Our robot cells load parts into wet machine tools, where coolant and swarf soon ruin open grippers. We need a sealed pneumatic gripper with two jaws that move in parallel, for use with fingers that our customers make.

1. Each jaw travels 10 mm, and both move together about the centre.
2. Closing force at 6 bar is at least 260 N a jaw, 20 mm above the gripper's top. With fingers reaching 100 mm from the jaw's centreline it is still 200 N.
3. It holds 3 kg by friction alone (coefficient 0.2), with at least three times the part's weight in hand.
4. Supply is 3 to 8 bar. A stroke takes 0.05 s. The cell's own check valve holds the air in an emergency stop.
5. A jaw withstands 750 N along its finger, and 100 N sideways at a 100 mm fingertip. That tip may rock sideways by 0.3 mm either way at most.
6. Size without air fittings in the supply ports: 80 mm high, 65 mm deep, 115 mm long closed and 135 mm open. Mass is at most 1.1 kg.
7. Protection is IP67.
8. It fits our two adapter plates:
   - Under the base: four M5 threads on 66 x 33 mm, two 5 mm dowels 70 mm apart on a line 8 mm behind centre, and air outlets 66 mm apart on a line 10 mm in front.
   - Against the front: two M6 threads 66 mm apart and two 5 mm dowels 50 mm apart, all on one line.
9. Fingers fix with two M5 screws, 11 mm apart, and 8 mm centring sleeves. Supply hoses have M5 fittings.
10. Round 4 mm switches, up to 25 mm long, report both end positions and can be changed with the gripper mounted.
11. We build 600 a year. This is a premium product: sealing and accuracy come before price. We are a precision machining shop, with no budget for casting or forging dies, and one fitter assembles each gripper at a bench.

## Design

## What the grip asks of the piston

The 3 kg part weighs 29.4 N. Two jaws at 260 N and a friction of 0.2 hold 2 × 0.2 × 260 = 104 N, or 3.5 times that. So the closing force sets the cylinder.

At 8 bar the grip rises by a third, and a 100 mm finger turns it into a large tilting moment on the jaw. A sideways push of 100 N at the same tip tries to roll the jaw with 10 N m. These two moments decide the guide.

## A wedge hook at 45 degrees

One piston must move both jaws equally and in opposite directions. A wedge with a T-shaped slide on each slope does this with one moving piece: pulled down it closes the jaws, pushed up it opens them.

At 45 degrees the piston travels as far as a jaw, 10 mm. A 60 degree slope would multiply the force, but needs 17.3 mm of piston travel. A wedge 10 mm high would then sweep 27 mm inside the guide, which needs a far bigger bore and brings the height to about 85 mm. At 45 degrees it sweeps 20 mm and fits a 22 mm bore.

The hook doesn't lock itself. The cell's check valve already holds the air in an emergency stop, so I leave out a spring.

## An oval cylinder in a shallow body

Under the jaws there is length to spare, but little depth. A round piston with enough force, even with slides at a friction of 0.13, needs a bore of about 44 mm. With 6 mm walls, a flush back for the switches and a 13 mm vent elbow on it, the gripper would be 69 mm deep, over the limit.

An oval of 56 x 32 mm has 1,572 mm². Less the 12 mm rod, 1,459 mm² pull with 875 N at 6 bar. Seals take about 35 N and a jaw's lip about 5 N:

- Greased, friction 0.08: 420 × (0.852 − 0.08) − 5 ≈ 319 N a jaw.
- Poorly greased, 0.13: 420 × (0.770 − 0.13) − 5 ≈ 264 N.

The price is an oval bore that must be milled and lapped, and O-rings laid round an oval.

## Round jaws, because round holes seal

Flat T-guides resist roll by themselves, but leave a rectangular opening that no standard lip ring fits. Round jaws 22 mm across take a bought 22 x 28 x 4 ring at each mouth, and both run in one through bore that is honed in line. The play is 0.02 mm.

A round jaw can roll, however. If the wedge had to stop it, the slides' 0.05 mm play a side would allow 0.05 / (6 × 0.71) = 0.012 rad, or 1.2 mm at the fingertip. So a flat key from the back wall runs in a ground keyway of each jaw. Half its 0.015 mm play and half the bore's add up to 0.0175 mm at a lever of 10.7 mm: 0.0016 rad, or 0.16 mm at the tip. The 10 N m become about 1 kN on the key.

The guide is loaded most with the jaw open, when 30.6 mm of it bear in the bore. A 750 N push along the finger then puts 750 × 46 / 30.6 ≈ 1,130 N on the bore near its mouth. The grip at 8 bar, at most 425 N on a 100 mm finger while both jaws share it, puts up to 42,500 / 30.6 ≈ 1,390 N there, and the two can add.

## A closed top, and a hook that goes in sideways

A lid over the wedge would ease assembly, but would add a seam to seal and cut into the guide bore. I keep the top closed. The wedge, 12 mm wide and 10 mm high, hooks into both jaws outside and passes along the bore with them. The rod follows from the cylinder side. One M6 bolt clamps piston, rod and wedge, and flats at both ends of the rod keep them in line.

## Materials and making

At 600 a year without dies, every metal piece that we make is cut from bar.

- **Housing, cover and piston:** aluminium 7075-T6, milled and hard anodised. The housing holds roughly 170 cm³ of metal; in steel that alone would weigh 1.3 kg. Its guide is honed and its cylinder lapped after anodising.
- **Jaws:** stainless steel 420, turned, milled, hardened and ground, since they stand in coolant. Each pair is ground to fit the honed bore of its own housing.
- **Rod:** the same steel, turned, hardened and ground.
- **Wedge and keys:** 16MnCr5, case hardened and ground where they slide. The wedge is milled, the keys turned and milled.
- **Rod guide:** phosphor bronze, turned and pressed into the cylinder roof.

Seals, magnets, screws, plugs and the vent elbow are bought.

## Air, vent and switches

Each end face of the cylinder block has an M5 port, clear of both mounting faces. The left one feeds the space under the piston and opens; the right one feeds the space above and closes. The ways are 2.5 mm drillings, plugged at the front. Plugged feeds in the feet meet the base plate's air outlets.

The jaws and rod change the volume of the wedge chamber by 6.5 cm³ a stroke. In a shut chamber that would draw coolant past the lips, so the chamber breathes through an elbow and a 4 mm hose. The hose must end in a dry place or carry purge air.

Magnets in the piston work switches in two slots in the back. Each slot ends in a window 28 mm long, so a 25 mm switch goes in with the gripper mounted. There is no other wiring.

## Mounting without squeezing the guide

The M5 screws go in from the top, but their heads bear 36 mm above the base, below the guide bore, which starts at 41 mm. Their preload therefore passes the bore by. The counterbores leave only 1 mm of metal beside it. The M6 holes for the front plate cross the M5 holes, so only one mounting can be used at a time.

## Assembly and service

The housing stands base up. The rod guide goes in with its seal, then the hooked jaws and wedge, then the keys, which line up in the keyways before their screws are tightened. Rod, piston and bolt follow through the open base; a pin wrench holds the piston against the bolt's torque. The plugs, the cover with its O-ring, the jaw seals and the vent elbow finish it. For service, four screws open the cylinder, and the lip rings come out from the ends.

## Check against the brief

- **Stroke, 10 mm a jaw:** missed by the slides' play, 0.1 / 0.71 = 0.14 mm; the piston's 10 mm between cover and roof must grow by that.
- **Grip, 260 N:** met by calculation, 319 N greased. It falls to about 222 N at a friction of 0.17, so the gripper must not run dry.
- **Grip on 100 mm fingers, 200 N:** to be tested. I estimate 250 N greased, and no margin at a friction of 0.13.
- **3 kg with three times its weight:** met at 6 bar 20 mm above the top, 3.5 times; missed on 100 mm fingers, where the rated 200 N hold only 2.7 times. An air booster ahead of the cell's valve must keep the supply at 7 to 8 bar: 200 × 7 / 6 = 233 N hold 3.2 times, which the test on 100 mm fingers must confirm at 7 bar. The booster takes air and room in the cell.
- **3 to 8 bar:** missed at the low end without the booster, which must therefore lift even 3 bar to 7: common ones only double the pressure, so it must be a type that raises it up to four times; at 3 bar the piston still pulls about 438 N, but the grip falls to about 150 N a jaw, which holds 3 kg only twice over. For 8 bar, the stress in the 1.25 mm wall between cylinder and switch slots must be worked out.
- **0.05 s a stroke:** to be tested. It needs 15.7 cm³ through a 2.5 mm way, at about 64 m/s. The stops have no cushion, so heavy fingers need throttled air, which lengthens the stroke; their mass limit must be worked out.
- **750 N and 100 N on a jaw:** to be tested for wear at the bore's mouth and on the keys, once the pressure there is worked out for one jaw taking the whole grip.
- **Sideways rock, 0.3 mm:** met by calculation only with fitted keys; play gives 0.16 mm from roll, about 0.05 mm if the key shifts in its hole, and about 0.02 mm from the jaw's shift in its bore when open. Bending comes on top, and the jaw's twist alone adds about 0.02 mm, which makes 0.16 + 0.05 + 0.02 + 0.02 = 0.25 mm. An H7 hole up to 0.018 mm larger makes 0.33 mm, so each key must be ground to its hole, which the model doesn't ask yet. Even with fitted keys, 0.03 mm of play in the bore would make 0.31 mm, so the jaws are ground to fit their own housing with 0.02 mm. This costs pairing, and the rock under 100 N and free running in the cold are to be tested.
- **Size:** met; 70 mm high, 57 mm deep over the elbow, 102 mm long closed and 122 mm open.
- **Mass, 1.1 kg:** met, about 910 g.
- **IP67:** to be tested, and only with the vent piped away.
- **Plates, fingers, hoses and switches:** met in size: base holes 66 x 33 mm, dowels 70 mm apart 8 mm behind centre, air 66 mm apart 10 mm in front; front screws 66 mm and dowels 50 mm apart, in line; finger threads 11 mm apart with 8 mm seats; M5 ports; 28 mm windows for 25 mm switches. Switching points are to be tested.
- **Cost:** not costed; price and one fitter's hours must be worked out before release.

One weak spot remains. If one jaw meets the work first, the hook pushes the rod sideways with up to (1,167 − 35) × 0.85 ≈ 960 N at 8 bar. The rod guide and the piston's PTFE band carry that, and it is hard on the rod guide's short bore. The work or the robot should be free to shift until both jaws touch. The buyer has yet to confirm this; otherwise the rod guide must change.

The model below counts on no booster. This holds up its release, because a part could fall: the buyer must first agree to the air and room that the booster takes, and its type, flow and tank have to be worked out.

design.py (build123d, millimetres) builds the pieces and their assembly, and ends with product, the parts list, where each made piece names the folder of its shop programs. Its other words: bodies: what moves as one, the first standing still; joins: how the copies of a body hold; joints: a tree, each at 0 in the pose drawn; stops: copies that meet at the end of a range; loops: pins that close a linkage; cables: drawn only; order: each copy with the way it comes from, and how far; show: about six seconds of the product at work; stands: false if it is held, hung or bolted down; mounted: what a wall, door or bench holds; along: threaded on before the wire is fixed; part_of: the larger machine; in_place: wound, tied or threaded where it sits; carries: the load of its use; yearly: how many are made in a year; spec: the ratings, loads, sizes and flows of such a product; drives: what moves each axis; tools: tool points with their payload.

FILE: design.py
"""Sealed pneumatic two-jaw parallel gripper: double acting, 10 mm stroke a jaw, wedge hook, round guide."""
from math import atan, cos, degrees, pi, radians, sin, tan

from build123d import *


# Threads: pitch and tap drill
PITCH = {3: 0.5, 4: 0.7, 5: 0.8, 6: 1.0}
TAP_DRILL = {d: round(d - pitch, 1) for d, pitch in PITCH.items()}
BREAK = 0.2  # broken edge at the mouth of a hole
LEAD_IN = 0.3  # 45 degree chamfer where two pieces are put together
SEAL_LEAD, SEAL_ANGLE = 0.5, 30  # radial size and angle of a chamfer that a seal passes
SEAL_LEAD_H = SEAL_LEAD / tan(radians(SEAL_ANGLE))
REAM_STOCK, REAM_ROOM = 0.2, 1  # a reamed hole is drilled so much smaller and deeper
DRILL_POINT = 140
ROOT_R = 0.5  # inside corners of hardened pieces

# Housing, outside
LENGTH, DEPTH, HEIGHT = 100, 44, 70
FOOT_L, STEP_Z = 80, 28  # the cylinder block
CORNER_R, EDGE_R = 2.5, 2  # upright and top edges of the guide block
RELIEF, RELIEF_Z, RELIEF_RUN = 0.1, 32, 0.4  # the guide block stands back from the side mounting faces
GUIDE_L, GUIDE_W = LENGTH - 2 * RELIEF, DEPTH - 2 * RELIEF
RECESS_L, RECESS_H = 59, 4.2  # between the feet, for the cover

# Fixing to the robot: by the feet or by the front, on two dowels either way
MOUNT_X, MOUNT_Y = 33, 16.5
MOUNT_D, MOUNT_HEAD_D = 5.3, 9  # for ISO 4762 M5
MOUNT_HEAD_DEPTH = 34  # the heads bear below the guide bore, so that their preload leaves it round
SIDE_D, SIDE_Z = 6.2, 26  # for M6 screws from the back
DOWEL_D, DOWEL_X = 5, 25  # H7, for ISO 8734 dowels
DOWEL_DEPTH = 5
FOOT_DOWEL_X, FOOT_DOWEL_Y = 35, 8

# Guide
AXIS_Z, GUIDE_D = 52, 22  # honed to size after anodising
LIP_SEAL_D, LIP_SEAL_W = 28, 4  # sealing ring G 22 x 28 x 4
LIP_GRIP, LIP_SEAL_GRIP = 0.2, 0.2  # of the lip, a side, and of the case in its seat

# Guide keys: each leads its jaw's roll moment straight into the back wall, and holds the roll to 0.09 degrees either way
KEY_X, KEY_D, KEY_SEAT_PLAY = 20, 12, 0.01  # a ground plug in an H7 hole
KEYWAY_W, KEYWAY_FLOOR, KEY_PLAY = 5, 8.3, 0.015  # tongue and keyway are ground, and paired
KEY_TIP, KEY_SHOULDER = KEYWAY_FLOOR + 0.4, GUIDE_D / 2 + 0.3  # from the guide's axis; the tip clears the keyway's round roots
KEY_L, KEY_BODY_L = GUIDE_W / 2 - KEY_TIP, GUIDE_W / 2 - KEY_SHOULDER
KEY_FLANGE_L, KEY_FLANGE_W, KEY_FLANGE_T = 26, 13, 3
KEY_NECK_D, KEY_NECK_L = 11.8, 1.5
KEY_RING, KEY_CORD, KEY_GROOVE_D, KEY_GROOVE_W = 10, 1, 10.4, 1.5  # O-ring 10 x 1, 20 % squeeze
KEY_SCREW_M, KEY_SCREW_L, KEY_SCREW_HEAD_D, KEY_SCREW_HEAD_H, KEY_SCREW_SOCKET = 3, 8, 5.7, 1.65, 2  # ISO 7380, with threadlocker
KEY_SCREW_Z, KEY_SCREW_HOLE = 9.5, 3.4  # the holes let the tongue line itself up in the keyway
KEY_SCREW_THREAD, KEY_SCREW_DRILLED = 6, 7.5

# Cylinder
STROKE = 10
BORE_L, BORE_W = 56, 32  # oval, with round ends; lapped after anodising
PISTON_Z, PISTON_H, HUB_H, HUB_D = 9, 10, 1, 24
PISTON_PLAY = 0.5  # only seal and guide band touch the wall
ROOF_Z = PISTON_Z + PISTON_H + HUB_H + STROKE
ENTRY_STEP, ENTRY_Z = 0.4, 10.1  # the bore is wider up to here, so that the piston seal clears the air inlet on its way in
ENTRY_L, ENTRY_W = BORE_L + 2 * ENTRY_STEP, BORE_W + 2 * ENTRY_STEP
PISTON_CORD, PISTON_GROOVE_W, PISTON_GLAND, PISTON_SEAL_Z = 2.5, 3.3, 2.2, 3.6  # O-ring 42 x 2.5, 12 % squeeze
BAND_W, BAND_T, BAND_GAP, BAND_GROOVE_W, BAND_Z = 2.5, 1.55, 1.5, 2.6, 7.65  # PTFE guide tape
BAND_PLAY = 0.08  # a side; the two anodised coats take 0.03
WRENCH_D, WRENCH_X, WRENCH_DEPTH = 4.1, 18, 4  # a pin wrench holds the piston while its bolt is tightened

# Rod and rod guide
ROD_D, ROD_PLAY = 12, 0.06  # off the rod; pressing the guide in takes 0.025
ROD_CORD, ROD_GROOVE_D, ROD_GROOVE_W, ROD_GROOVE_Z = 2, 15.4, 2.65, 1.2  # O-ring 12 x 2, 14 % squeeze
BUSH_D, BUSH_L, BUSH_GRIP = 15, 10.3, 0.04  # pressed into an H7 bore, and sealed with retaining compound
BUSH_HEAD_D, BUSH_HEAD_H, BUSH_HEAD_PLAY, BUSH_SUNK = 19, 5, 0.4, 0.2  # the air presses the head on its shoulder
BUSH_Z = ROOF_Z + BUSH_SUNK
PISTON_FLATS, PISTON_SEAT, WEDGE_FLATS, WEDGE_SEAT = 10, 2, 9, 2.5  # flats at both ends of the rod clock the piston to the wedge
FLATS_PLAY, FLATS_ROOM = 0.03, 0.3  # across the flats, and their length beyond the seat
POCKET_L, POCKET_R = ROD_D + 0.1, 2.5  # the rod's seat in the piston
BOLT_M, BOLT_L, BOLT_HOLE, BOLT_HEAD_D, BOLT_HEAD_H, BOLT_KEY = 6, 40, 6.4, 10, 6, 5  # ISO 4762, 8 N m with threadlocker
WASHER_BORE, WASHER_D, WASHER_T, WASHER_SEAT_D, WASHER_SEAT = 6.7, 11, 1, 11.5, 4  # bonded seal M6
JOINT_BORE, JOINT_CORD, JOINT_GROOVE_D, JOINT_GROOVE_H = 7, 1, 9, 0.8  # O-ring between rod and piston

# Switches: 4 mm round ones, to 25 long, are laid into the windows from the back and slid down tip first
SLOT_D, SLOT_MOUTH, SLOT_MOUTH_DEPTH, SLOT_X, SLOT_Y = 4.1, 2.5, 1.2, 8, 19.7  # C-slots
WINDOW_Z, WINDOW_L, WINDOW_W, WINDOW_FLOOR = 39, 28, 5, 17.7
SLOT_TOP = WINDOW_Z + WINDOW_W / 2
MAGNET_D, MAGNET_H, MAGNET_Y, MAGNET_POCKET, GLUE_GAP = 5, 4, 10, 5, 0.1  # on both sides, north up: the piston fits either way round

# Air: the left line opens, the right line closes
PORT_M, PORT_X, PORT_Z = 5, 27, 13  # M5 ports to ISO 16030
PORT_THREAD, PORT_DRILLED = 6.3, 8
LINE_Y, RISER_Y = -10, -12.5  # the lines from the end faces, and the risers on the lines from the front
PLUG_L, PLUG_KEY, PLUG_SUNK = 5, 2.5, 0.1  # ISO 4026, with thread sealant
FEED_M, FEED_THREAD, FEED_PLUG_L, FEED_PLUG_KEY = 3, 3.9, 3, 1.5  # hose-free feed through the feet; the risers have the same plugs
FEED_SEAT_D, FEED_SEAT = 5, 0.7  # for the adapter's O-rings 3 x 1
AIR_D = TAP_DRILL[FEED_M]  # all drilled air ways
SCALLOP_D, SCALLOP_H, SCALLOP_X, SCALLOP_Y = 13, 2, 22.1, -8.4  # from each riser into the cylinder
SCALLOP_Z = {-1: PISTON_Z - SCALLOP_H / 2, 1: ROOF_Z - SCALLOP_H}  # under and over the piston
ELBOW_D, ELBOW_H, ELBOW_THREAD, ELBOW_BORE, ELBOW_KEY = 8, 13, 3.5, 2.4, 3  # swivelling push-in elbow M5 on the vent
BRANCH_D, BRANCH_Z, BRANCH_L, HOSE_D, HOSE_SEAT = 7.6, 6.5, 17, 4, 11

# Cover
COVER_SUNK, COVER_PLAY = 0.2, 0.3  # it seats on metal, and stands back so that only the feet bear
COVER_L, COVER_T = RECESS_L - COVER_PLAY, RECESS_H - COVER_SUNK
PILOT_H, PILOT_PLAY = 3.8, 0.2  # in the cylinder's entry
COVER_CORD, COVER_GROOVE_W, COVER_GLAND, COVER_SEAL_Z = 1.5, 2, 1.2, 2  # O-ring 44 x 1.5 round the pilot, 20 % squeeze
COVER_H = PISTON_Z - COVER_SUNK  # to the ring on which the piston stops
BOLT_ROOM_D, BOLT_ROOM, STOP_GAP = 13, 4, 4  # for the bolt's head, with a gap in the ring for the air
SCREW_M, SCREW_L, SCREW_HOLE, SCREW_HEAD_D, SCREW_KEY = 3, 12, 3.4, 6.72, 2  # ISO 10642, 1.2 N m with threadlocker
SCREW_X, SCREW_Y, SCREW_SUNK = 21.5, 18, 0.1
SCREW_SINK_D = SCREW_HEAD_D + 2 * SCREW_SUNK
SCREW_THREAD, SCREW_DRILLED = 9, 10.5

# Wedge hook
SLOPE = 45
JAW_STROKE = round(STROKE / tan(radians(SLOPE)), 2)
HOOK_X = 9  # where the pulling face crosses the axis of a closed jaw
WEDGE_L, WEDGE_W, WEDGE_H = 44, 12, 10  # passes along the guide bore
WEDGE_CHAMFER, WEDGE_CHAMFER_ANGLE = 3, 30
WEB_W, SLIDE_T, HOOK_GROOVE = 6, 3, 3.5  # the T-shaped slides
SLIDE_PLAY = 0.1  # the slides only drive: a rolling jaw meets its key long before them
WEDGE_DROP = (WEDGE_H + STROKE) / 2  # its underside below the jaw axis, when closed
WEDGE_Z = AXIS_Z - WEDGE_DROP
ROD_Z = PISTON_Z + PISTON_H + HUB_H - PISTON_SEAT
ROD_L = WEDGE_Z + WEDGE_SEAT - ROD_Z

# Jaws: x is measured from the gripper's middle, when closed
JAW_PLAY = 0.02  # finished: each pair of jaws is ground to fit its own housing, and has no coat
JAW_D = GUIDE_D - JAW_PLAY
JAW_TIP = 51
JAW_INNER = 0.4  # at work the jaws never meet
NOSE_X, NOSE_DROP = 5, 0.6  # the inner end tapers, so that the T-slot's edges stay clear of the bore
FORK_PLAY = 0.6
FORK_W, NECK_W, LIP_T = WEDGE_W + FORK_PLAY, WEB_W + 2 * ROOT_R + FORK_PLAY, 3  # the oblique T-slot
KEYWAY_END, KEYWAY_RUN_OUT = KEY_X + KEY_D / 2 + 0.5, 8  # open at the inner end, with a run-out for the wheel
GREASE_X, GREASE_R, GREASE_DEPTH = 27, 1.5, 0.3  # over 7 inside the bore's mouth when open
FINGER_M, FINGER_Z, FINGER_THREAD, FINGER_DRILLED = 5, 5.5, 12, 14.5
FINGER_SEAT_D, FINGER_SEAT = 8, 2.5  # ground H7, for the centring sleeves that come with the fingers

# Where the holes begin
SIDES = (-1, 1)
MOUNT_HOLES = [(i * MOUNT_X, j * MOUNT_Y, HEIGHT) for i in SIDES for j in SIDES]
SIDE_HOLES = [(i * MOUNT_X, DEPTH / 2, SIDE_Z) for i in SIDES]
FRONT_DOWELS = [(i * DOWEL_X, -DEPTH / 2, SIDE_Z) for i in SIDES]
FOOT_DOWELS = [(i * FOOT_DOWEL_X, FOOT_DOWEL_Y, 0) for i in SIDES]
FRONT_PORTS = [(i * PORT_X, -DEPTH / 2, PORT_Z) for i in SIDES]
END_PORTS = {i: (i * FOOT_L / 2, LINE_Y, PORT_Z) for i in SIDES}  # these take the hoses, clear of both mounting faces
FEED_PORTS = [(i * MOUNT_X, LINE_Y, 0) for i in SIDES]
RISERS = {i: (i * PORT_X, RISER_Y, RECESS_H) for i in SIDES}
RISER_DEPTH = {-1: PORT_Z - RECESS_H, 1: ROOF_Z - RECESS_H}
KEY_HOLES = [(i * KEY_X, GUIDE_W / 2, AXIS_Z) for i in SIDES]
KEY_SCREWS = [(x, y, z + j * KEY_SCREW_Z) for x, y, z in KEY_HOLES for j in SIDES]
VENT = (0, GUIDE_W / 2, AXIS_Z)  # the wedge chamber breathes or is purged through a hose here
MOUTHS = {i: (i * GUIDE_L / 2, 0, AXIS_Z) for i in SIDES}
SCREWS = [(i * SCREW_X, j * SCREW_Y) for i in SIDES for j in SIDES]
SLOTS = [(i * SLOT_X, SLOT_Y) for i in SIDES]
MAGNETS = [(i * SLOT_X, j * MAGNET_Y) for i in SIDES for j in SIDES]
WRENCH_HOLES = [(i * WRENCH_X, 0) for i in SIDES]
FINGER_HOLES = [(JAW_TIP, 0, i * FINGER_Z) for i in SIDES]
UP, DOWN, FRONT, BACK = (0, 0, 1), (0, 0, -1), (0, -1, 0), (0, 1, 0)
STANDING, HANGING = (Align.CENTER, Align.CENTER, Align.MIN), (Align.CENTER, Align.CENTER, Align.MAX)


def facing(normal, *points, sunk=0):
    """Places on a face with that outward normal, or sunk below it."""
    return [Plane(Vector(point) - Vector(normal) * sunk, z_dir=normal).location for point in points]


def slope_plane(side=1, z=0):
    """The pulling face of the hook: x runs down the slope, z points into the jaw."""
    s = radians(SLOPE)
    return Plane((side * HOOK_X, 0, z), x_dir=(side * cos(s), 0, -sin(s)), z_dir=(side * sin(s), 0, cos(s)))


def oval(inset=0):
    """The cylinder's outline, drawn in by so much a side."""
    with BuildSketch(mode=Mode.PRIVATE) as outline:
        SlotOverall(BORE_L - 2 * inset, BORE_W - 2 * inset)
    return outline.sketch


def oval_groove(z, width, inset):
    """A groove round an oval piece, centred on z; its floor lies so far inside the cylinder's outline."""
    extrude(Plane.XY.offset(z) * (oval(-ENTRY_STEP) - oval(inset)), amount=width / 2, both=True, mode=Mode.SUBTRACT)


def lead_in(d, size=LEAD_IN):
    Cone(d / 2, d / 2 + size, size, align=HANGING, mode=Mode.SUBTRACT)


def chamfered_hole(d, depth, size=LEAD_IN):
    Hole(d / 2, depth)
    lead_in(d, size)


def drilled_hole(d, depth):
    """A blind hole that ends in the drill's point."""
    Hole(d / 2, depth)
    with Locations((0, 0, -depth)):
        Cone(0, d / 2, d / 2 / tan(radians(DRILL_POINT / 2)), align=HANGING, mode=Mode.SUBTRACT)


def tapped_hole(m, thread, drilled):
    chamfered_hole(m, thread, BREAK / 2)
    drilled_hole(TAP_DRILL[m], drilled)


def dowel_hole():
    chamfered_hole(DOWEL_D, DOWEL_DEPTH, BREAK)
    drilled_hole(DOWEL_D - REAM_STOCK, DOWEL_DEPTH + REAM_ROOM)


def make_housing():
    with BuildPart() as housing:
        # Cylinder block and guide block
        with BuildSketch():
            Rectangle(FOOT_L, DEPTH)
        extrude(amount=STEP_Z)
        with BuildSketch(Plane.XY.offset(STEP_Z)):
            RectangleRounded(LENGTH, DEPTH, CORNER_R)
        extrude(amount=RELIEF_Z - STEP_Z)
        extrude(housing.faces().sort_by(Axis.Z)[-1], amount=RELIEF_RUN, taper=degrees(atan(RELIEF / RELIEF_RUN)))
        extrude(housing.faces().sort_by(Axis.Z)[-1], amount=HEIGHT - RELIEF_Z - RELIEF_RUN)
        fillet(housing.edges().group_by(Axis.Z)[-1], EDGE_R)
        with BuildSketch():
            Rectangle(RECESS_L, DEPTH)
        extrude(amount=RECESS_H, mode=Mode.SUBTRACT)

        # Oval cylinder with its wider entry, seat of the rod guide, and threads for the cover
        extrude(Plane.XY.offset(RECESS_H) * oval(), amount=ROOF_Z - RECESS_H, mode=Mode.SUBTRACT)
        extrude(Plane.XY.offset(RECESS_H) * oval(-ENTRY_STEP), amount=ENTRY_Z - RECESS_H, mode=Mode.SUBTRACT)
        for z, inset, size in ((RECESS_H, -ENTRY_STEP - SEAL_LEAD, SEAL_LEAD), (ENTRY_Z, -ENTRY_STEP, ENTRY_STEP)):
            extrude(Plane.XY.offset(z) * oval(inset), amount=size / tan(radians(SEAL_ANGLE)), taper=SEAL_ANGLE, mode=Mode.SUBTRACT)
        with Locations(facing(DOWN, (0, 0, ROOF_Z))):
            Hole((BUSH_HEAD_D + BUSH_HEAD_PLAY) / 2, BUSH_SUNK + BUSH_HEAD_H)
        with Locations(facing(DOWN, (0, 0, BUSH_Z + BUSH_HEAD_H))):
            CounterSinkHole(BUSH_D / 2, BUSH_D / 2 + LEAD_IN, AXIS_Z - BUSH_Z - BUSH_HEAD_H, 2 * SEAL_ANGLE)
        with Locations(facing(DOWN, *[(x, y, RECESS_H) for x, y in SCREWS])):
            tapped_hole(SCREW_M, SCREW_THREAD, SCREW_DRILLED)

        # Guide bore, seal seats, key holes and vent
        with BuildSketch(Plane.YZ):
            with Locations((0, AXIS_Z)):
                Circle(GUIDE_D / 2)
        extrude(amount=LENGTH / 2, both=True, mode=Mode.SUBTRACT)
        for side, mouth in MOUTHS.items():
            with Locations(facing((side, 0, 0), mouth)):
                chamfered_hole(LIP_SEAL_D, LIP_SEAL_W)
            with Locations(facing((side, 0, 0), mouth, sunk=LIP_SEAL_W)):
                lead_in(GUIDE_D)
        with Locations(facing(BACK, *KEY_HOLES)):
            CounterSinkHole(KEY_D / 2, KEY_D / 2 + SEAL_LEAD, GUIDE_W / 2, 2 * SEAL_ANGLE)
        with Locations(facing(BACK, *KEY_SCREWS)):
            tapped_hole(KEY_SCREW_M, KEY_SCREW_THREAD, KEY_SCREW_DRILLED)
        with Locations(facing(BACK, VENT)):
            tapped_hole(PORT_M, PORT_THREAD, GUIDE_W / 2)

        # Fixing holes
        with Locations(facing(UP, *MOUNT_HOLES)):
            CounterBoreHole(MOUNT_D / 2, MOUNT_HEAD_D / 2, MOUNT_HEAD_DEPTH, HEIGHT)
        with Locations(facing(BACK, *SIDE_HOLES)):
            Hole(SIDE_D / 2, DEPTH)
        with Locations(facing(FRONT, *FRONT_DOWELS) + facing(DOWN, *FOOT_DOWELS)):
            dowel_hole()

        # Air lines from the front
        with Locations(facing(FRONT, *FRONT_PORTS)):
            tapped_hole(PORT_M, PORT_THREAD, PORT_DRILLED)
            drilled_hole(AIR_D, DEPTH / 2 + LINE_Y)

        # End ports, hose-free feeds, risers and scallops
        with Locations(facing(DOWN, *FEED_PORTS)):
            Hole(FEED_SEAT_D / 2, FEED_SEAT)
            Hole(FEED_M / 2, FEED_SEAT + FEED_THREAD)
            Hole(AIR_D / 2, PORT_Z)
        for side in SIDES:
            with Locations(facing((side, 0, 0), END_PORTS[side])):
                tapped_hole(PORT_M, PORT_THREAD, PORT_DRILLED)
                drilled_hole(AIR_D, FOOT_L / 2 - PORT_X)
            with Locations(facing(DOWN, RISERS[side])):
                tapped_hole(FEED_M, FEED_THREAD, RISER_DEPTH[side])
            with Locations((side * SCALLOP_X, SCALLOP_Y, SCALLOP_Z[side])):
                Cylinder(SCALLOP_D / 2, SCALLOP_H, align=STANDING, mode=Mode.SUBTRACT)

        # Switch slots and their entry windows
        with Locations(facing(DOWN, *[(x, y, RECESS_H) for x, y in SLOTS])):
            drilled_hole(SLOT_D, SLOT_TOP - RECESS_H)
        with BuildSketch(Plane.XZ.offset(-DEPTH / 2)):
            with Locations([(x, SLOT_TOP / 2) for x, _ in SLOTS]):
                Rectangle(SLOT_MOUTH, SLOT_TOP)
        extrude(amount=SLOT_MOUTH_DEPTH, mode=Mode.SUBTRACT)
        with BuildSketch(Plane.XZ.offset(-DEPTH / 2)):
            with Locations([(x, WINDOW_Z + WINDOW_L / 2) for x, _ in SLOTS]):
                SlotOverall(WINDOW_L, WINDOW_W, rotation=90)
        extrude(amount=DEPTH / 2 - WINDOW_FLOOR, mode=Mode.SUBTRACT)
    return housing.part


def make_cover():
    """It is the same either way round."""
    with BuildPart() as cover:
        Box(COVER_L, DEPTH, COVER_T, align=STANDING)
        chamfer(cover.edges().group_by(Axis.Z)[-1].filter_by(Axis.X), LEAD_IN)
        # Countersinks
        with Locations(facing(DOWN, *SCREWS)):
            CounterSinkHole(SCREW_HOLE / 2, SCREW_SINK_D / 2, COVER_T, 90)
        # Pilot with its O-ring groove
        extrude(Plane.XY.offset(COVER_T) * oval(PILOT_PLAY / 2 - ENTRY_STEP), amount=PILOT_H)
        chamfer(cover.edges().group_by(Axis.Z)[-1], LEAD_IN)
        oval_groove(COVER_T + COVER_SEAL_Z, COVER_GROOVE_W, COVER_GLAND - ENTRY_STEP)
        # Stop ring, and room for the piston bolt's head
        with BuildSketch(Plane.XY.offset(COVER_T + PILOT_H)):
            Circle(HUB_D / 2)
            Rectangle(HUB_D, STOP_GAP, mode=Mode.SUBTRACT)
        extrude(amount=COVER_H - COVER_T - PILOT_H)
        with Locations((0, 0, COVER_H)):
            Hole(BOLT_ROOM_D / 2, BOLT_ROOM)
    return cover.part


def make_piston():
    # Oval, with a hub that stops on the roof and leaves the air a way in
    top = PISTON_H + HUB_H
    with BuildPart() as piston:
        extrude(oval(PISTON_PLAY / 2), amount=PISTON_H)
        chamfer(piston.edges().filter_by(Plane.XY), LEAD_IN)
        oval_groove(PISTON_SEAL_Z, PISTON_GROOVE_W, PISTON_GLAND)
        oval_groove(BAND_Z, BAND_GROOVE_W, BAND_PLAY + BAND_T)
        with BuildSketch(Plane.XY.offset(PISTON_H)):
            Circle(HUB_D / 2)
        extrude(amount=HUB_H)
        with BuildSketch(Plane.XY.offset(top)):
            RectangleRounded(PISTON_FLATS, POCKET_L, POCKET_R)
        extrude(amount=-PISTON_SEAT, mode=Mode.SUBTRACT)
        chamfer(piston.faces().sort_by(Axis.Z)[-1].inner_wires()[0].edges(), LEAD_IN)
        with Locations((0, 0, top)):
            Hole(JOINT_GROOVE_D / 2, PISTON_SEAT + JOINT_GROOVE_H)
            Hole(BOLT_HOLE / 2)
        with Locations(facing(DOWN, (0, 0, 0))):
            chamfered_hole(WASHER_SEAT_D, WASHER_SEAT)
        with Locations(facing(DOWN, *MAGNETS)):
            chamfered_hole(MAGNET_D + GLUE_GAP, MAGNET_POCKET)
        with Locations(facing(DOWN, *WRENCH_HOLES)):
            drilled_hole(WRENCH_D, WRENCH_DEPTH)
    return piston.part


def make_rod():
    # Hollow, clamped between piston and wedge by the bolt; the upper end is turned down to pass the rod seal
    r, neck, neck_z = (ROD_D - ROD_PLAY) / 2, ROD_D / 2 - SEAL_LEAD, ROD_L - WEDGE_SEAT - FLATS_ROOM
    with BuildPart() as rod:
        with BuildSketch(Plane.XZ):
            Polygon((BOLT_HOLE / 2, 0), (r - LEAD_IN, 0), (r, LEAD_IN), (r, neck_z - SEAL_LEAD_H), (neck, neck_z),
                    (neck, ROD_L), (BOLT_HOLE / 2, ROD_L), align=None)
        revolve(axis=Axis.Z)
        with BuildSketch(Plane.XZ):
            for z, across, seat in ((0, PISTON_FLATS, PISTON_SEAT), (ROD_L, WEDGE_FLATS, WEDGE_SEAT)):
                with Locations([(side * (across - FLATS_PLAY + ROD_D) / 2, z) for side in SIDES]):
                    RectangleRounded(ROD_D, 2 * (seat + FLATS_ROOM), ROOT_R)
            with Locations([(side * (WEDGE_FLATS - FLATS_PLAY) / 2, ROD_L) for side in SIDES]):
                RegularPolygon(ROOT_R, 4)
        extrude(amount=ROD_D, both=True, mode=Mode.SUBTRACT)
    return rod.part


def make_rod_guide():
    # A bronze bush whose head holds the rod seal
    r, head, lead = (BUSH_D + BUSH_GRIP) / 2, BUSH_HEAD_D / 2, LEAD_IN / tan(radians(SEAL_ANGLE))
    with BuildPart() as guide:
        with BuildSketch(Plane.XZ):
            Polygon((ROD_D / 2 + LEAD_IN, 0), (head, 0), (head, BUSH_HEAD_H), (r, BUSH_HEAD_H), (r, BUSH_L - lead), (r - LEAD_IN, BUSH_L),
                    (ROD_D / 2 + BREAK, BUSH_L), (ROD_D / 2, BUSH_L - BREAK), (ROD_D / 2, LEAD_IN), align=None)
            with Locations((0, ROD_GROOVE_Z)):
                Rectangle(ROD_GROOVE_D / 2, ROD_GROOVE_W, align=Align.MIN, mode=Mode.SUBTRACT)
        revolve(axis=Axis.Z)
    return guide.part


def make_guide_key():
    # A flanged plug with a flat tongue along x; z = 0 bears on the back of the housing
    r, half = (KEY_D - KEY_SEAT_PLAY) / 2, (KEYWAY_W - KEY_PLAY) / 2
    groove, neck, under = KEY_GROOVE_D / 2, KEY_NECK_D / 2, -KEY_NECK_L - KEY_GROOVE_W
    with BuildPart() as key:
        with BuildSketch():
            SlotOverall(KEY_FLANGE_L, KEY_FLANGE_W, rotation=90)
            with Locations([(0, side * KEY_SCREW_Z) for side in SIDES]):
                Circle(KEY_SCREW_HOLE / 2, mode=Mode.SUBTRACT)
        extrude(amount=KEY_FLANGE_T)
        with BuildSketch(Plane.XZ):
            Polygon((0, 0), (0, -KEY_L), (r - LEAD_IN, -KEY_L), (r, LEAD_IN - KEY_L), (r, under), (groove, under),
                    (groove, -KEY_NECK_L), (neck, -KEY_NECK_L), (neck, 0), align=None)
        revolve(axis=Axis.Z)
        with BuildSketch(Plane.YZ):
            with Locations([(side * (half + KEY_D / 2), -KEY_L) for side in SIDES]):
                RectangleRounded(KEY_D, 2 * (KEY_L - KEY_BODY_L), ROOT_R)
            with Locations([(side * half, -KEY_L) for side in SIDES]):
                RegularPolygon(LEAD_IN, 4)
        extrude(amount=KEY_D, both=True, mode=Mode.SUBTRACT)
    return key.part


def make_wedge():
    # A head with a T-shaped slide down each slope, and a cross slot for the rod's flats
    half, land, rise = WEDGE_W / 2, WEDGE_W / 2 - WEDGE_CHAMFER, WEDGE_CHAMFER * tan(radians(WEDGE_CHAMFER_ANGLE))
    with BuildPart() as wedge:
        with BuildSketch(Plane.YZ):
            Polygon((-land, 0), (land, 0), (half, rise), (half, WEDGE_H - rise), (land, WEDGE_H),
                    (-land, WEDGE_H), (-half, WEDGE_H - rise), (-half, rise), align=None)
        extrude(amount=WEDGE_L / 2, both=True)
        for side in SIDES:
            hook = slope_plane(side, WEDGE_DROP)
            split(bisect_by=hook.offset(SLIDE_T - SLIDE_PLAY / 2), keep=Keep.BOTTOM)
            with BuildSketch(Plane(hook.origin, x_dir=hook.z_dir, z_dir=hook.x_dir)):
                with Locations([((SLIDE_PLAY - HOOK_GROOVE) / 2, flank * (WEB_W + WEDGE_W) / 2) for flank in SIDES]):
                    RectangleRounded(HOOK_GROOVE, WEDGE_W, ROOT_R)
            extrude(amount=WEDGE_L / 2, both=True, mode=Mode.SUBTRACT)
        with BuildSketch(Plane.XZ):
            RectangleRounded(WEDGE_FLATS, 2 * WEDGE_SEAT, ROOT_R)
            with Locations([(side * WEDGE_FLATS / 2, 0) for side in SIDES]):
                RegularPolygon(ROOT_R, 4)
        extrude(amount=WEDGE_W, both=True, mode=Mode.SUBTRACT)
        Hole(BOLT_M / 2)
    return wedge.part


def make_jaw():
    """A round jaw whose inner end forks round the wedge."""
    r, reach = JAW_D / 2, 2 * GUIDE_D
    with BuildPart() as jaw:
        with BuildSketch():
            Polygon((JAW_INNER, 0), (JAW_TIP, 0), (JAW_TIP, r - SEAL_LEAD), (JAW_TIP - SEAL_LEAD_H, r),
                    (NOSE_X, r), (JAW_INNER, r - NOSE_DROP), align=None)
            with Locations((GREASE_X, r + GREASE_R - GREASE_DEPTH)):
                Circle(GREASE_R, mode=Mode.SUBTRACT)
        revolve(axis=Axis.X)
        with BuildSketch(slope_plane().offset(-LIP_T)):
            Rectangle(reach, FORK_W)
        extrude(amount=-GUIDE_D, mode=Mode.SUBTRACT)
        with BuildSketch(slope_plane()):
            Rectangle(reach, NECK_W)
        extrude(amount=-LIP_T, mode=Mode.SUBTRACT)
        with BuildSketch(slope_plane()):
            Rectangle(reach, FORK_W)
        extrude(amount=SLIDE_T, mode=Mode.SUBTRACT)
        # A keyway with round roots in each flank, so that one jaw serves left and right
        for side in SIDES:
            floor = Plane((0, side * KEYWAY_FLOOR, 0), x_dir=(1, 0, 0), z_dir=(0, side, 0))
            with BuildSketch(floor):
                SlotOverall(2 * (KEYWAY_END + KEYWAY_RUN_OUT), KEYWAY_W)
            extrude(amount=r, mode=Mode.SUBTRACT)
            fillet(jaw.faces().filter_by(floor).sort_by(Axis(floor.origin, floor.z_dir))[-1].edges().sort_by(Axis.X)[1:], ROOT_R)
        # Finger threads and centring recesses
        with Locations(facing((1, 0, 0), *FINGER_HOLES)):
            tapped_hole(FINGER_M, FINGER_THREAD, FINGER_DRILLED)
            chamfered_hole(FINGER_SEAT_D, FINGER_SEAT)
    return jaw.part


# Bought pieces


def hex_socket(z, key, depth):
    with BuildSketch() as socket:
        RegularPolygon(key / 2, 6, major_radius=False)
    extrude(Plane.XY.offset(z) * socket.sketch, amount=-depth, mode=Mode.SUBTRACT)


def set_screw(m, length, key):
    with BuildPart() as screw:
        Cylinder(m / 2, length, align=HANGING)
        chamfer(screw.edges().filter_by(GeomType.CIRCLE), (m - TAP_DRILL[m]) / 2)
        hex_socket(0, key, length / 2)
    return screw.part


def make_port_plug():
    return set_screw(PORT_M, PLUG_L, PLUG_KEY)


def make_feed_plug():
    return set_screw(FEED_M, FEED_PLUG_L, FEED_PLUG_KEY)


def make_vent_fitting():
    branch = Plane((0, BRANCH_L, BRANCH_Z), z_dir=(0, 1, 0))
    with BuildPart() as fitting:
        Cylinder(ELBOW_D / 2, ELBOW_H, align=STANDING)
        Cylinder(PORT_M / 2, ELBOW_THREAD, align=HANGING)
        ends = fitting.edges().filter_by(GeomType.CIRCLE).sort_by(Axis.Z)
        chamfer([ends[0], ends[-1]], PITCH[PORT_M] / 2)
        hex_socket(ELBOW_H, ELBOW_KEY, ELBOW_KEY)
        with Locations(branch):
            Cylinder(BRANCH_D / 2, BRANCH_L, align=HANGING)
            chamfered_hole(HOSE_D, HOSE_SEAT)
            Hole(ELBOW_BORE / 2, BRANCH_L)
        with Locations(facing(DOWN, (0, 0, -ELBOW_THREAD))):
            Hole(ELBOW_BORE / 2, ELBOW_THREAD + BRANCH_Z + ELBOW_BORE)
    return fitting.part


def make_piston_bolt():
    with BuildPart() as bolt:
        Cylinder(BOLT_HEAD_D / 2, BOLT_HEAD_H, align=STANDING)
        Cylinder(BOLT_M / 2, BOLT_L, align=HANGING)
        ends = bolt.edges().filter_by(GeomType.CIRCLE).sort_by(Axis.Z)
        chamfer([ends[0], ends[-1]], PITCH[BOLT_M] / 2)
        hex_socket(BOLT_HEAD_H, BOLT_KEY, 0.55 * BOLT_HEAD_H)
    return bolt.part


def make_cover_screw():
    r, head, tip = SCREW_M / 2, SCREW_HEAD_D / 2, 0.1 * SCREW_M
    with BuildPart() as screw:
        with BuildSketch(Plane.XZ):
            Polygon((0, 0), (0, -SCREW_L), (r - tip, -SCREW_L), (r, tip - SCREW_L), (r, r - head), (head, 0), align=None)
        revolve(axis=Axis.Z)
        hex_socket(0, SCREW_KEY, 0.45 * SCREW_M)
    return screw.part


def make_sealing_washer():
    with BuildPart() as washer:
        Cylinder(WASHER_D / 2, WASHER_T, align=STANDING)
        Hole(WASHER_BORE / 2)
    return washer.part


def make_key_screw():
    r, head, high, tip = KEY_SCREW_M / 2, KEY_SCREW_HEAD_D / 2, KEY_SCREW_HEAD_H, 0.12 * KEY_SCREW_M
    rim, crown = (head, 0.15 * high), (0.4 * head, high)
    with BuildPart() as screw:
        with BuildSketch(Plane.XZ):
            with BuildLine():
                Polyline(crown, (0, high), (0, -KEY_SCREW_L), (r - tip, -KEY_SCREW_L), (r, tip - KEY_SCREW_L), (r, 0), (head, 0), rim)
                RadiusArc(rim, crown, -head)
            make_face()
        revolve(axis=Axis.Z)
        hex_socket(high, KEY_SCREW_SOCKET, 0.6 * high)
    return screw.part


def make_magnet():
    with BuildPart() as magnet:
        Cylinder(MAGNET_D / 2, MAGNET_H, align=STANDING)
        chamfer(magnet.edges().filter_by(GeomType.CIRCLE), BREAK)
    return magnet.part


def o_ring(bore, cord):
    with BuildPart() as ring:
        Torus((bore + cord) / 2, cord / 2)
    return ring.part


def make_rod_seal():
    return o_ring(ROD_D, ROD_CORD)


def make_joint_seal():
    return o_ring(JOINT_BORE, JOINT_CORD)


def make_key_seal():
    return o_ring(KEY_RING, KEY_CORD)


def oval_ring(inset, cord):
    """An O-ring laid round an oval; its middle lies so far inside the cylinder's outline."""
    with BuildPart() as ring:
        with BuildSketch(Plane.YZ) as section:
            with Locations((BORE_W / 2 - inset, 0)):
                Circle(cord / 2)
        sweep(section.sketch, path=oval(inset).wire())
    return ring.part


def make_piston_seal():
    return oval_ring(PISTON_GLAND / 2, PISTON_CORD)


def make_cover_seal():
    return oval_ring(COVER_GLAND / 2 - ENTRY_STEP, COVER_CORD)


def make_guide_band():
    with BuildPart() as band:
        extrude(oval(BAND_PLAY) - oval(BAND_PLAY + BAND_T), amount=BAND_W / 2, both=True)
        with Locations((0, BORE_W / 2)):
            Box(BAND_GAP, 4 * BAND_T, BAND_W, mode=Mode.SUBTRACT)
    return band.part


def make_jaw_seal():
    """A stiff case and one lip, which leans outward to wipe the jaw; z = 0 is its outer face."""
    outer, lip, wall = (LIP_SEAL_D + LIP_SEAL_GRIP) / 2, JAW_D / 2 - LIP_GRIP, LIP_SEAL_W / 4
    with BuildPart() as seal:
        with BuildSketch(Plane.XZ):
            Polygon((outer, 0), (outer - wall, 0), (outer - wall, wall - LIP_SEAL_W), (lip + 1.8 * wall, wall - LIP_SEAL_W),
                    (lip + wall, -wall / 2), (lip, -wall), (lip + wall, -LIP_SEAL_W),
                    (outer - LEAD_IN, -LIP_SEAL_W), (outer, LEAD_IN - LIP_SEAL_W), align=None)
        revolve(axis=Axis.Z)
    return seal.part

if __name__ == "__main__":
    jaw, jaw_seal, key, key_seal, key_screw = make_jaw(), make_jaw_seal(), make_guide_key(), make_key_seal(), make_key_screw()
    port_plug, feed_plug, cover_screw, magnet = make_port_plug(), make_feed_plug(), make_cover_screw(), make_magnet()
    washer_z, on_back = PISTON_Z + WASHER_SEAT - WASHER_T, (-90, 0, 0)
    assembly = Compound(children=[
        Location() * make_housing(),  # Housing-1
        Location((0, 0, COVER_SUNK)) * make_cover(),  # Cover-1
        Location((0, 0, RECESS_H + COVER_SEAL_Z)) * make_cover_seal(),  # Cover seal-1
        *[place * cover_screw for place in facing(DOWN, *SCREWS, sunk=COVER_SUNK + SCREW_SUNK)],  # Cover screw
        Location((0, 0, PISTON_Z)) * make_piston(),  # Piston-1
        Location((0, 0, PISTON_Z + PISTON_SEAL_Z)) * make_piston_seal(),  # Piston seal-1
        Location((0, 0, PISTON_Z + BAND_Z)) * make_guide_band(),  # Guide band-1
        *[Location((x, y, PISTON_Z + MAGNET_POCKET - MAGNET_H)) * magnet for x, y in MAGNETS],  # Magnet
        Location((0, 0, ROD_Z - JOINT_GROOVE_H / 2)) * make_joint_seal(),  # Joint seal-1
        Location((0, 0, ROD_Z)) * make_rod(),  # Rod-1
        Location((0, 0, BUSH_Z)) * make_rod_guide(),  # Rod guide-1
        Location((0, 0, BUSH_Z + ROD_GROOVE_Z + ROD_GROOVE_W / 2)) * make_rod_seal(),  # Rod seal-1
        Location((0, 0, washer_z)) * make_sealing_washer(),  # Sealing washer-1
        Location((0, 0, washer_z), (180, 0, 0)) * make_piston_bolt(),  # Piston bolt-1
        Location((0, 0, WEDGE_Z)) * make_wedge(),  # Wedge-1
        Location((0, 0, AXIS_Z), (0, 0, 180)) * jaw,  # Jaw-1
        Location((0, 0, AXIS_Z)) * jaw,  # Jaw-2
        *[facing((side, 0, 0), mouth)[0] * jaw_seal for side, mouth in MOUTHS.items()],  # Jaw seal
        *[Location(hole, on_back) * key for hole in KEY_HOLES],  # Guide key
        *[place * key_seal for place in facing(BACK, *KEY_HOLES, sunk=KEY_NECK_L + KEY_GROOVE_W / 2)],  # Key seal
        *[place * key_screw for place in facing(BACK, *KEY_SCREWS, sunk=-KEY_FLANGE_T)],  # Key screw
        *[place * port_plug for place in facing(FRONT, *FRONT_PORTS, sunk=PLUG_SUNK)],  # Port plug
        *[place * feed_plug for place in facing(DOWN, *FEED_PORTS, sunk=FEED_SEAT + PLUG_SUNK)],  # Feed plug
        *[place * feed_plug for place in facing(DOWN, *RISERS.values(), sunk=PLUG_SUNK)],  # Feed plug
        Location(VENT, on_back) * make_vent_fitting(),  # Vent fitting-1
    ])

# Ratings: at 6 bar the piston pulls 875 N, which closes each greased jaw with about 319 N, 20 mm over the top; 30 cm3 of air a cycle.
# It is rated 260 N there, which it keeps up to a friction of 0.13, and 200 N on the longest fingers.
# On fingers with a friction of 0.2, 260 N hold three and a half times the payload's weight.
RATED_BAR, MOST_BAR, PURGE_BAR = 6, 8, 0.5
FRICTION, SEAL_DRAG, LIP_DRAG = 0.08, 35, 5  # greased slides and guide; newtons for piston and rod seal, and for a jaw's lip
STROKE_SECONDS, PAYLOAD_KG, RATED_GRIP = 0.05, 3, 260
FINGER_REACH, AXIAL_LOAD, SIDE_LOAD = 100, 750, 100  # the longest finger, and the pushes along it and across its tip that a jaw takes
CLOSING_AREA = (BORE_L - BORE_W) * BORE_W + pi / 4 * (BORE_W**2 - ROD_D**2)
PULL = round(CLOSING_AREA * RATED_BAR / 10)
GRIP = round((PULL - SEAL_DRAG) / 2 * (tan(radians(SLOPE) - atan(FRICTION)) - FRICTION) - LIP_DRAG)
MOST_GRIP = round(GRIP * MOST_BAR / RATED_BAR)
HOSE_Y = GUIDE_W / 2 + BRANCH_Z
JAWS = {"left jaw": -1, "right jaw": 1}


def copies(name, count):
    return [f"{name}-{k + 1}" for k in range(count)]


def put(names, way, travel):
    return {"put": names, "from": list(way), "travel": travel}


product = {
    "name": "Sealed pneumatic two-jaw parallel gripper",
    "yearly": 600,
    "part_of": "handling robot",
    "stands": False,
    "mounted": ["Housing-1"],
    "pieces": {
        "Housing": {"folder": "housing", "material": "aluminium 7075-T6", "finish": "#555654 anodised aluminium"},
        "Cover": {"folder": "cover", "material": "aluminium 7075-T6", "finish": "#4c4d4b anodised aluminium"},
        "Piston": {"folder": "piston", "material": "aluminium 7075-T6", "finish": "grey anodised aluminium"},
        "Rod": {"folder": "rod", "material": "stainless steel 420", "finish": "stainless steel"},
        "Rod guide": {"folder": "rod_guide", "material": "phosphor bronze", "finish": "bronze"},
        "Wedge": {"folder": "wedge", "material": "case-hardening steel 16MnCr5", "finish": "blackened steel"},
        "Jaw": {"folder": "jaw", "material": "stainless steel 420", "finish": "stainless steel"},
        "Guide key": {"folder": "guide_key", "material": "case-hardening steel 16MnCr5", "finish": "nickel"},
        "Cover screw": {"bought": f"ISO10642 M{SCREW_M}x{SCREW_L}", "finish": "stainless steel"},
        "Piston bolt": {"bought": f"ISO4762 M{BOLT_M}x{BOLT_L}"},
        "Port plug": {"bought": f"ISO4026 M{PORT_M}x{PLUG_L}", "finish": "stainless steel"},
        "Feed plug": {"bought": f"ISO4026 M{FEED_M}x{FEED_PLUG_L}", "finish": "stainless steel"},
        "Vent fitting": {"bought": "swivelling push-in banjo elbow M5 for 4 mm hose, with sealing ring", "material": "brass C360", "finish": "nickel", "grams": 5,
                         "threads": [{"male": True, "d": PORT_M, "pitch": PITCH[PORT_M], "from": [0, 0, 0], "to": [0, 0, -ELBOW_THREAD]}]},
        "Key screw": {"bought": f"ISO7380 M{KEY_SCREW_M}x{KEY_SCREW_L}", "finish": "stainless steel"},
        "Sealing washer": {"bought": "self-centring bonded sealing washer 6.7 x 11 x 1, steel with NBR lip", "material": "mild steel S235", "finish": "zinc steel", "grams": 0.5},
        "Magnet": {"bought": f"MAGNET {MAGNET_D}x{MAGNET_H}"},
        "Rod seal": {"bought": f"ORING {ROD_D}x{ROD_CORD}", "material": "rubber NBR"},
        "Joint seal": {"bought": f"ORING {JOINT_BORE}x{JOINT_CORD}", "material": "rubber NBR"},
        "Key seal": {"bought": f"ORING {KEY_RING}x{KEY_CORD}", "material": "rubber NBR"},
        "Piston seal": {"bought": "O-ring 42 x 2.5 NBR, laid round the oval piston", "material": "rubber NBR", "finish": "black rubber", "grams": 0.9},
        "Cover seal": {"bought": "O-ring 44 x 1.5 NBR, laid round the oval pilot", "material": "rubber NBR", "finish": "black rubber", "grams": 0.3},
        "Guide band": {"bought": "piston guide tape 2.5 x 1.55, bronze-filled PTFE, cut to length", "material": "PTFE", "finish": "brown plastic", "grams": 1.6},
        "Jaw seal": {"bought": "lip sealing ring G 22 x 28 x 4, NBR on a steel case", "material": "rubber NBR", "finish": "black rubber", "grams": 2},
    },
    "bodies": {
        "housing": ["Housing-1"],
        "piston": ["Piston-1", "Piston seal-1", "Guide band-1", *copies("Magnet", 4), "Joint seal-1", "Rod-1", "Sealing washer-1", "Piston bolt-1", "Wedge-1"],
        "left jaw": ["Jaw-1"],
        "right jaw": ["Jaw-2"],
    },
    "joins": [
        *[[name, "Piston-1", "glue"] for name in copies("Magnet", 4)],
        *[[name, "Housing-1", "press"] for name in copies("Jaw seal", 2) + ["Rod guide-1"]],
        # Plugs bear on nothing, and are held and sealed by anaerobic thread sealant
        *[[name, "Housing-1", "glue"] for name in copies("Port plug", 2) + copies("Feed plug", 4)],
    ],
    "joints": [
        {"name": "piston", "type": "slide", "on": "housing", "moves": "piston", "at": [0, 0, ROOF_Z], "axis": [0, 0, 1], "range": [0, STROKE]},
        *[{"name": name, "type": "slide", "on": "housing", "moves": name, "at": [side * KEY_X, 0, AXIS_Z], "axis": [side, 0, 0], "range": [0, JAW_STROKE]}
          for name, side in JAWS.items()],
    ],
    "loops": [{"between": [name, "piston"], "type": "slot", "at": list(slope_plane(side, AXIS_Z).from_local_coords((WEDGE_H / 2, 0, SLIDE_T / 2))),
               "axis": [0, 1, 0], "along": list(slope_plane(side).x_dir)} for name, side in JAWS.items()],
    "stops": [
        {"joint": "piston", "at": 0, "between": ["Piston-1", "Cover-1"]},
        {"joint": "piston", "at": STROKE, "between": ["Piston-1", "Housing-1"]},
    ],
    # Supply: compressed air, 3 to 8 bar, from the user's 5/2 valve to the M5 ports in the two end faces.
    # Left port: lines, riser, scallop, under the piston; opens. Right port: lines, riser, scallop, over the piston; closes.
    # The jaws pump 6.5 cm3 a stroke through the vent hose. It runs on with the air hoses to a dry place, or to purge air, and is drawn as far as the base.
    # There are no electrics on board; the magnets work the user's 24 V switches in the two slots.
    "cables": [{"d": HOSE_D, "finish": "black plastic", "through": [["housing", [0, HOSE_Y, AXIS_Z - BRANCH_L + HOSE_SEAT], list(DOWN)], ["housing", [0, HOSE_Y, RECESS_H], list(DOWN)]]}],
    "drives": [{"joint": "piston", "by": ["Housing-1", "Piston-1"], "rated": PULL, "peak": round(PULL * MOST_BAR / RATED_BAR), "speed": STROKE / STROKE_SECONDS}],
    "tools": [{"on": "Jaw-2", "at": [JAW_TIP, 0, AXIS_Z], "payload_kg": PAYLOAD_KG}],
    "carries": [{"on": copies("Jaw", 2), "newtons": 10 * PAYLOAD_KG}],
    # The housing stands base up throughout.
    "order": [
        {"put": ["Housing-1"]},
        {"group": "rod guide", "steps": [{"put": ["Rod guide-1"]}, put(["Rod seal-1"], DOWN, 10)]},
        put(["@rod guide"], DOWN, 45),
        # The bore's mouth carries the left jaw by its finger end. One hand holds the wedge by its flanks, in the open position; the other slides the right jaw on.
        # Base up, their weight keeps the jaws on the slides. Pushed in until the jaws butt and the right one is flush, the wedge lies within the rod's lead-in.
        {"group": "hook", "steps": [
            {"put": ["Jaw-1"]},
            put(["Wedge-1"], -slope_plane(-1).x_dir, 40),
            put(["Jaw-2"], slope_plane(1).x_dir, 40),
        ]},
        put(["@hook"], (1, 0, 0), 110),
        *[{"group": f"key {k}", "steps": [{"put": [f"Guide key-{k}"]}, put([f"Key seal-{k}"], FRONT, 15)]} for k in (1, 2)],
        put(["@key 1"], BACK, 20),
        put(["@key 2"], BACK, 20),
        put(copies("Key screw", 4), BACK, 15),
        put(["Rod-1"], DOWN, 50),
        {"group": "piston", "steps": [
            {"put": ["Piston-1"]},
            put(copies("Magnet", 4), DOWN, 10),
            put(["Piston seal-1"], DOWN, 10),
            {"put": ["Guide band-1"], "in_place": "wound"},
            put(["Joint seal-1"], UP, 10),
        ]},
        put(["@piston"], DOWN, 25),
        {"group": "bolt", "steps": [{"put": ["Piston bolt-1"]}, put(["Sealing washer-1"], UP, 45)]},  # its lip clings to the shank
        put(["@bolt"], DOWN, 60),
        put(copies("Feed plug", 4), DOWN, 15),
        {"group": "cover", "steps": [{"put": ["Cover-1"]}, put(["Cover seal-1"], UP, 10)]},
        put(["@cover"], DOWN, 15),
        put(copies("Cover screw", 4), DOWN, 20),
        put(["Jaw seal-1"], (-1, 0, 0), 10),
        put(["Jaw seal-2"], (1, 0, 0), 10),
        put(copies("Port plug", 2), FRONT, 10),
        put(["Vent fitting-1"], BACK, 10),
    ],
    "show": [
        {"move": {"piston": STROKE}, "seconds": 1.2},
        {"move": {"piston": 0}, "seconds": 1.2},
        {"move": {"piston": STROKE}, "seconds": 0.6},
        {"move": {"piston": STROKE / 3}, "seconds": 1.2},
        {"move": {"piston": STROKE}, "seconds": 0.8},
        {"move": {"piston": 0}, "seconds": 1},
    ],
    "spec": {
        "size": [2 * JAW_TIP, None, HEIGHT],
        "grams": 910,
        "ip": 67,  # lip seals on the jaws, O-rings on keys and cover, and the vent piped away
        "mates": [["Housing-1", "M5"], ["Jaw-1", "M5"], ["Jaw-2", "M5"]],
        # A jaw that meets the work alone takes the whole grip.
        "work": [{"drive": "piston", "by": "fluid", "out": name, "travel": JAW_STROKE, "newtons": 2 * RATED_GRIP, "rated": PULL} for name in JAWS],
        "loads": [
            {"in": "Housing-1", "bar": MOST_BAR},
            {"on": "Jaw-1", "newtons": MOST_GRIP, "way": [-1, 0, 0], "at": [-JAW_TIP, 0, AXIS_Z + FINGER_REACH]},
            {"on": "Jaw-2", "newtons": MOST_GRIP, "way": [1, 0, 0], "at": [JAW_TIP, 0, AXIS_Z + FINGER_REACH]},
            {"on": "Jaw-2", "newtons": AXIAL_LOAD, "way": [0, 0, -1], "at": [JAW_TIP, 0, AXIS_Z]},
            {"on": "Jaw-2", "newtons": SIDE_LOAD, "way": [0, 1, 0], "at": [JAW_TIP, 0, AXIS_Z + FINGER_REACH]},
        ],
        "flows": [
            {"of": "air", "bar": MOST_BAR, "in": [1 - FOOT_L / 2, LINE_Y, PORT_Z], "out": [-WRENCH_X, 0, PISTON_Z - HUB_H / 2], "bore": 2},
            {"of": "air", "bar": MOST_BAR, "in": [FOOT_L / 2 - 1, LINE_Y, PORT_Z], "out": [WRENCH_X, 0, ROOF_Z - HUB_H / 2], "bore": 2},
            {"of": "air", "bar": PURGE_BAR, "in": [0, HOSE_Y, AXIS_Z - BRANCH_L + 1], "out": [0, 0, AXIS_Z + GUIDE_D / 4], "bore": 2},
        ],
    },
}
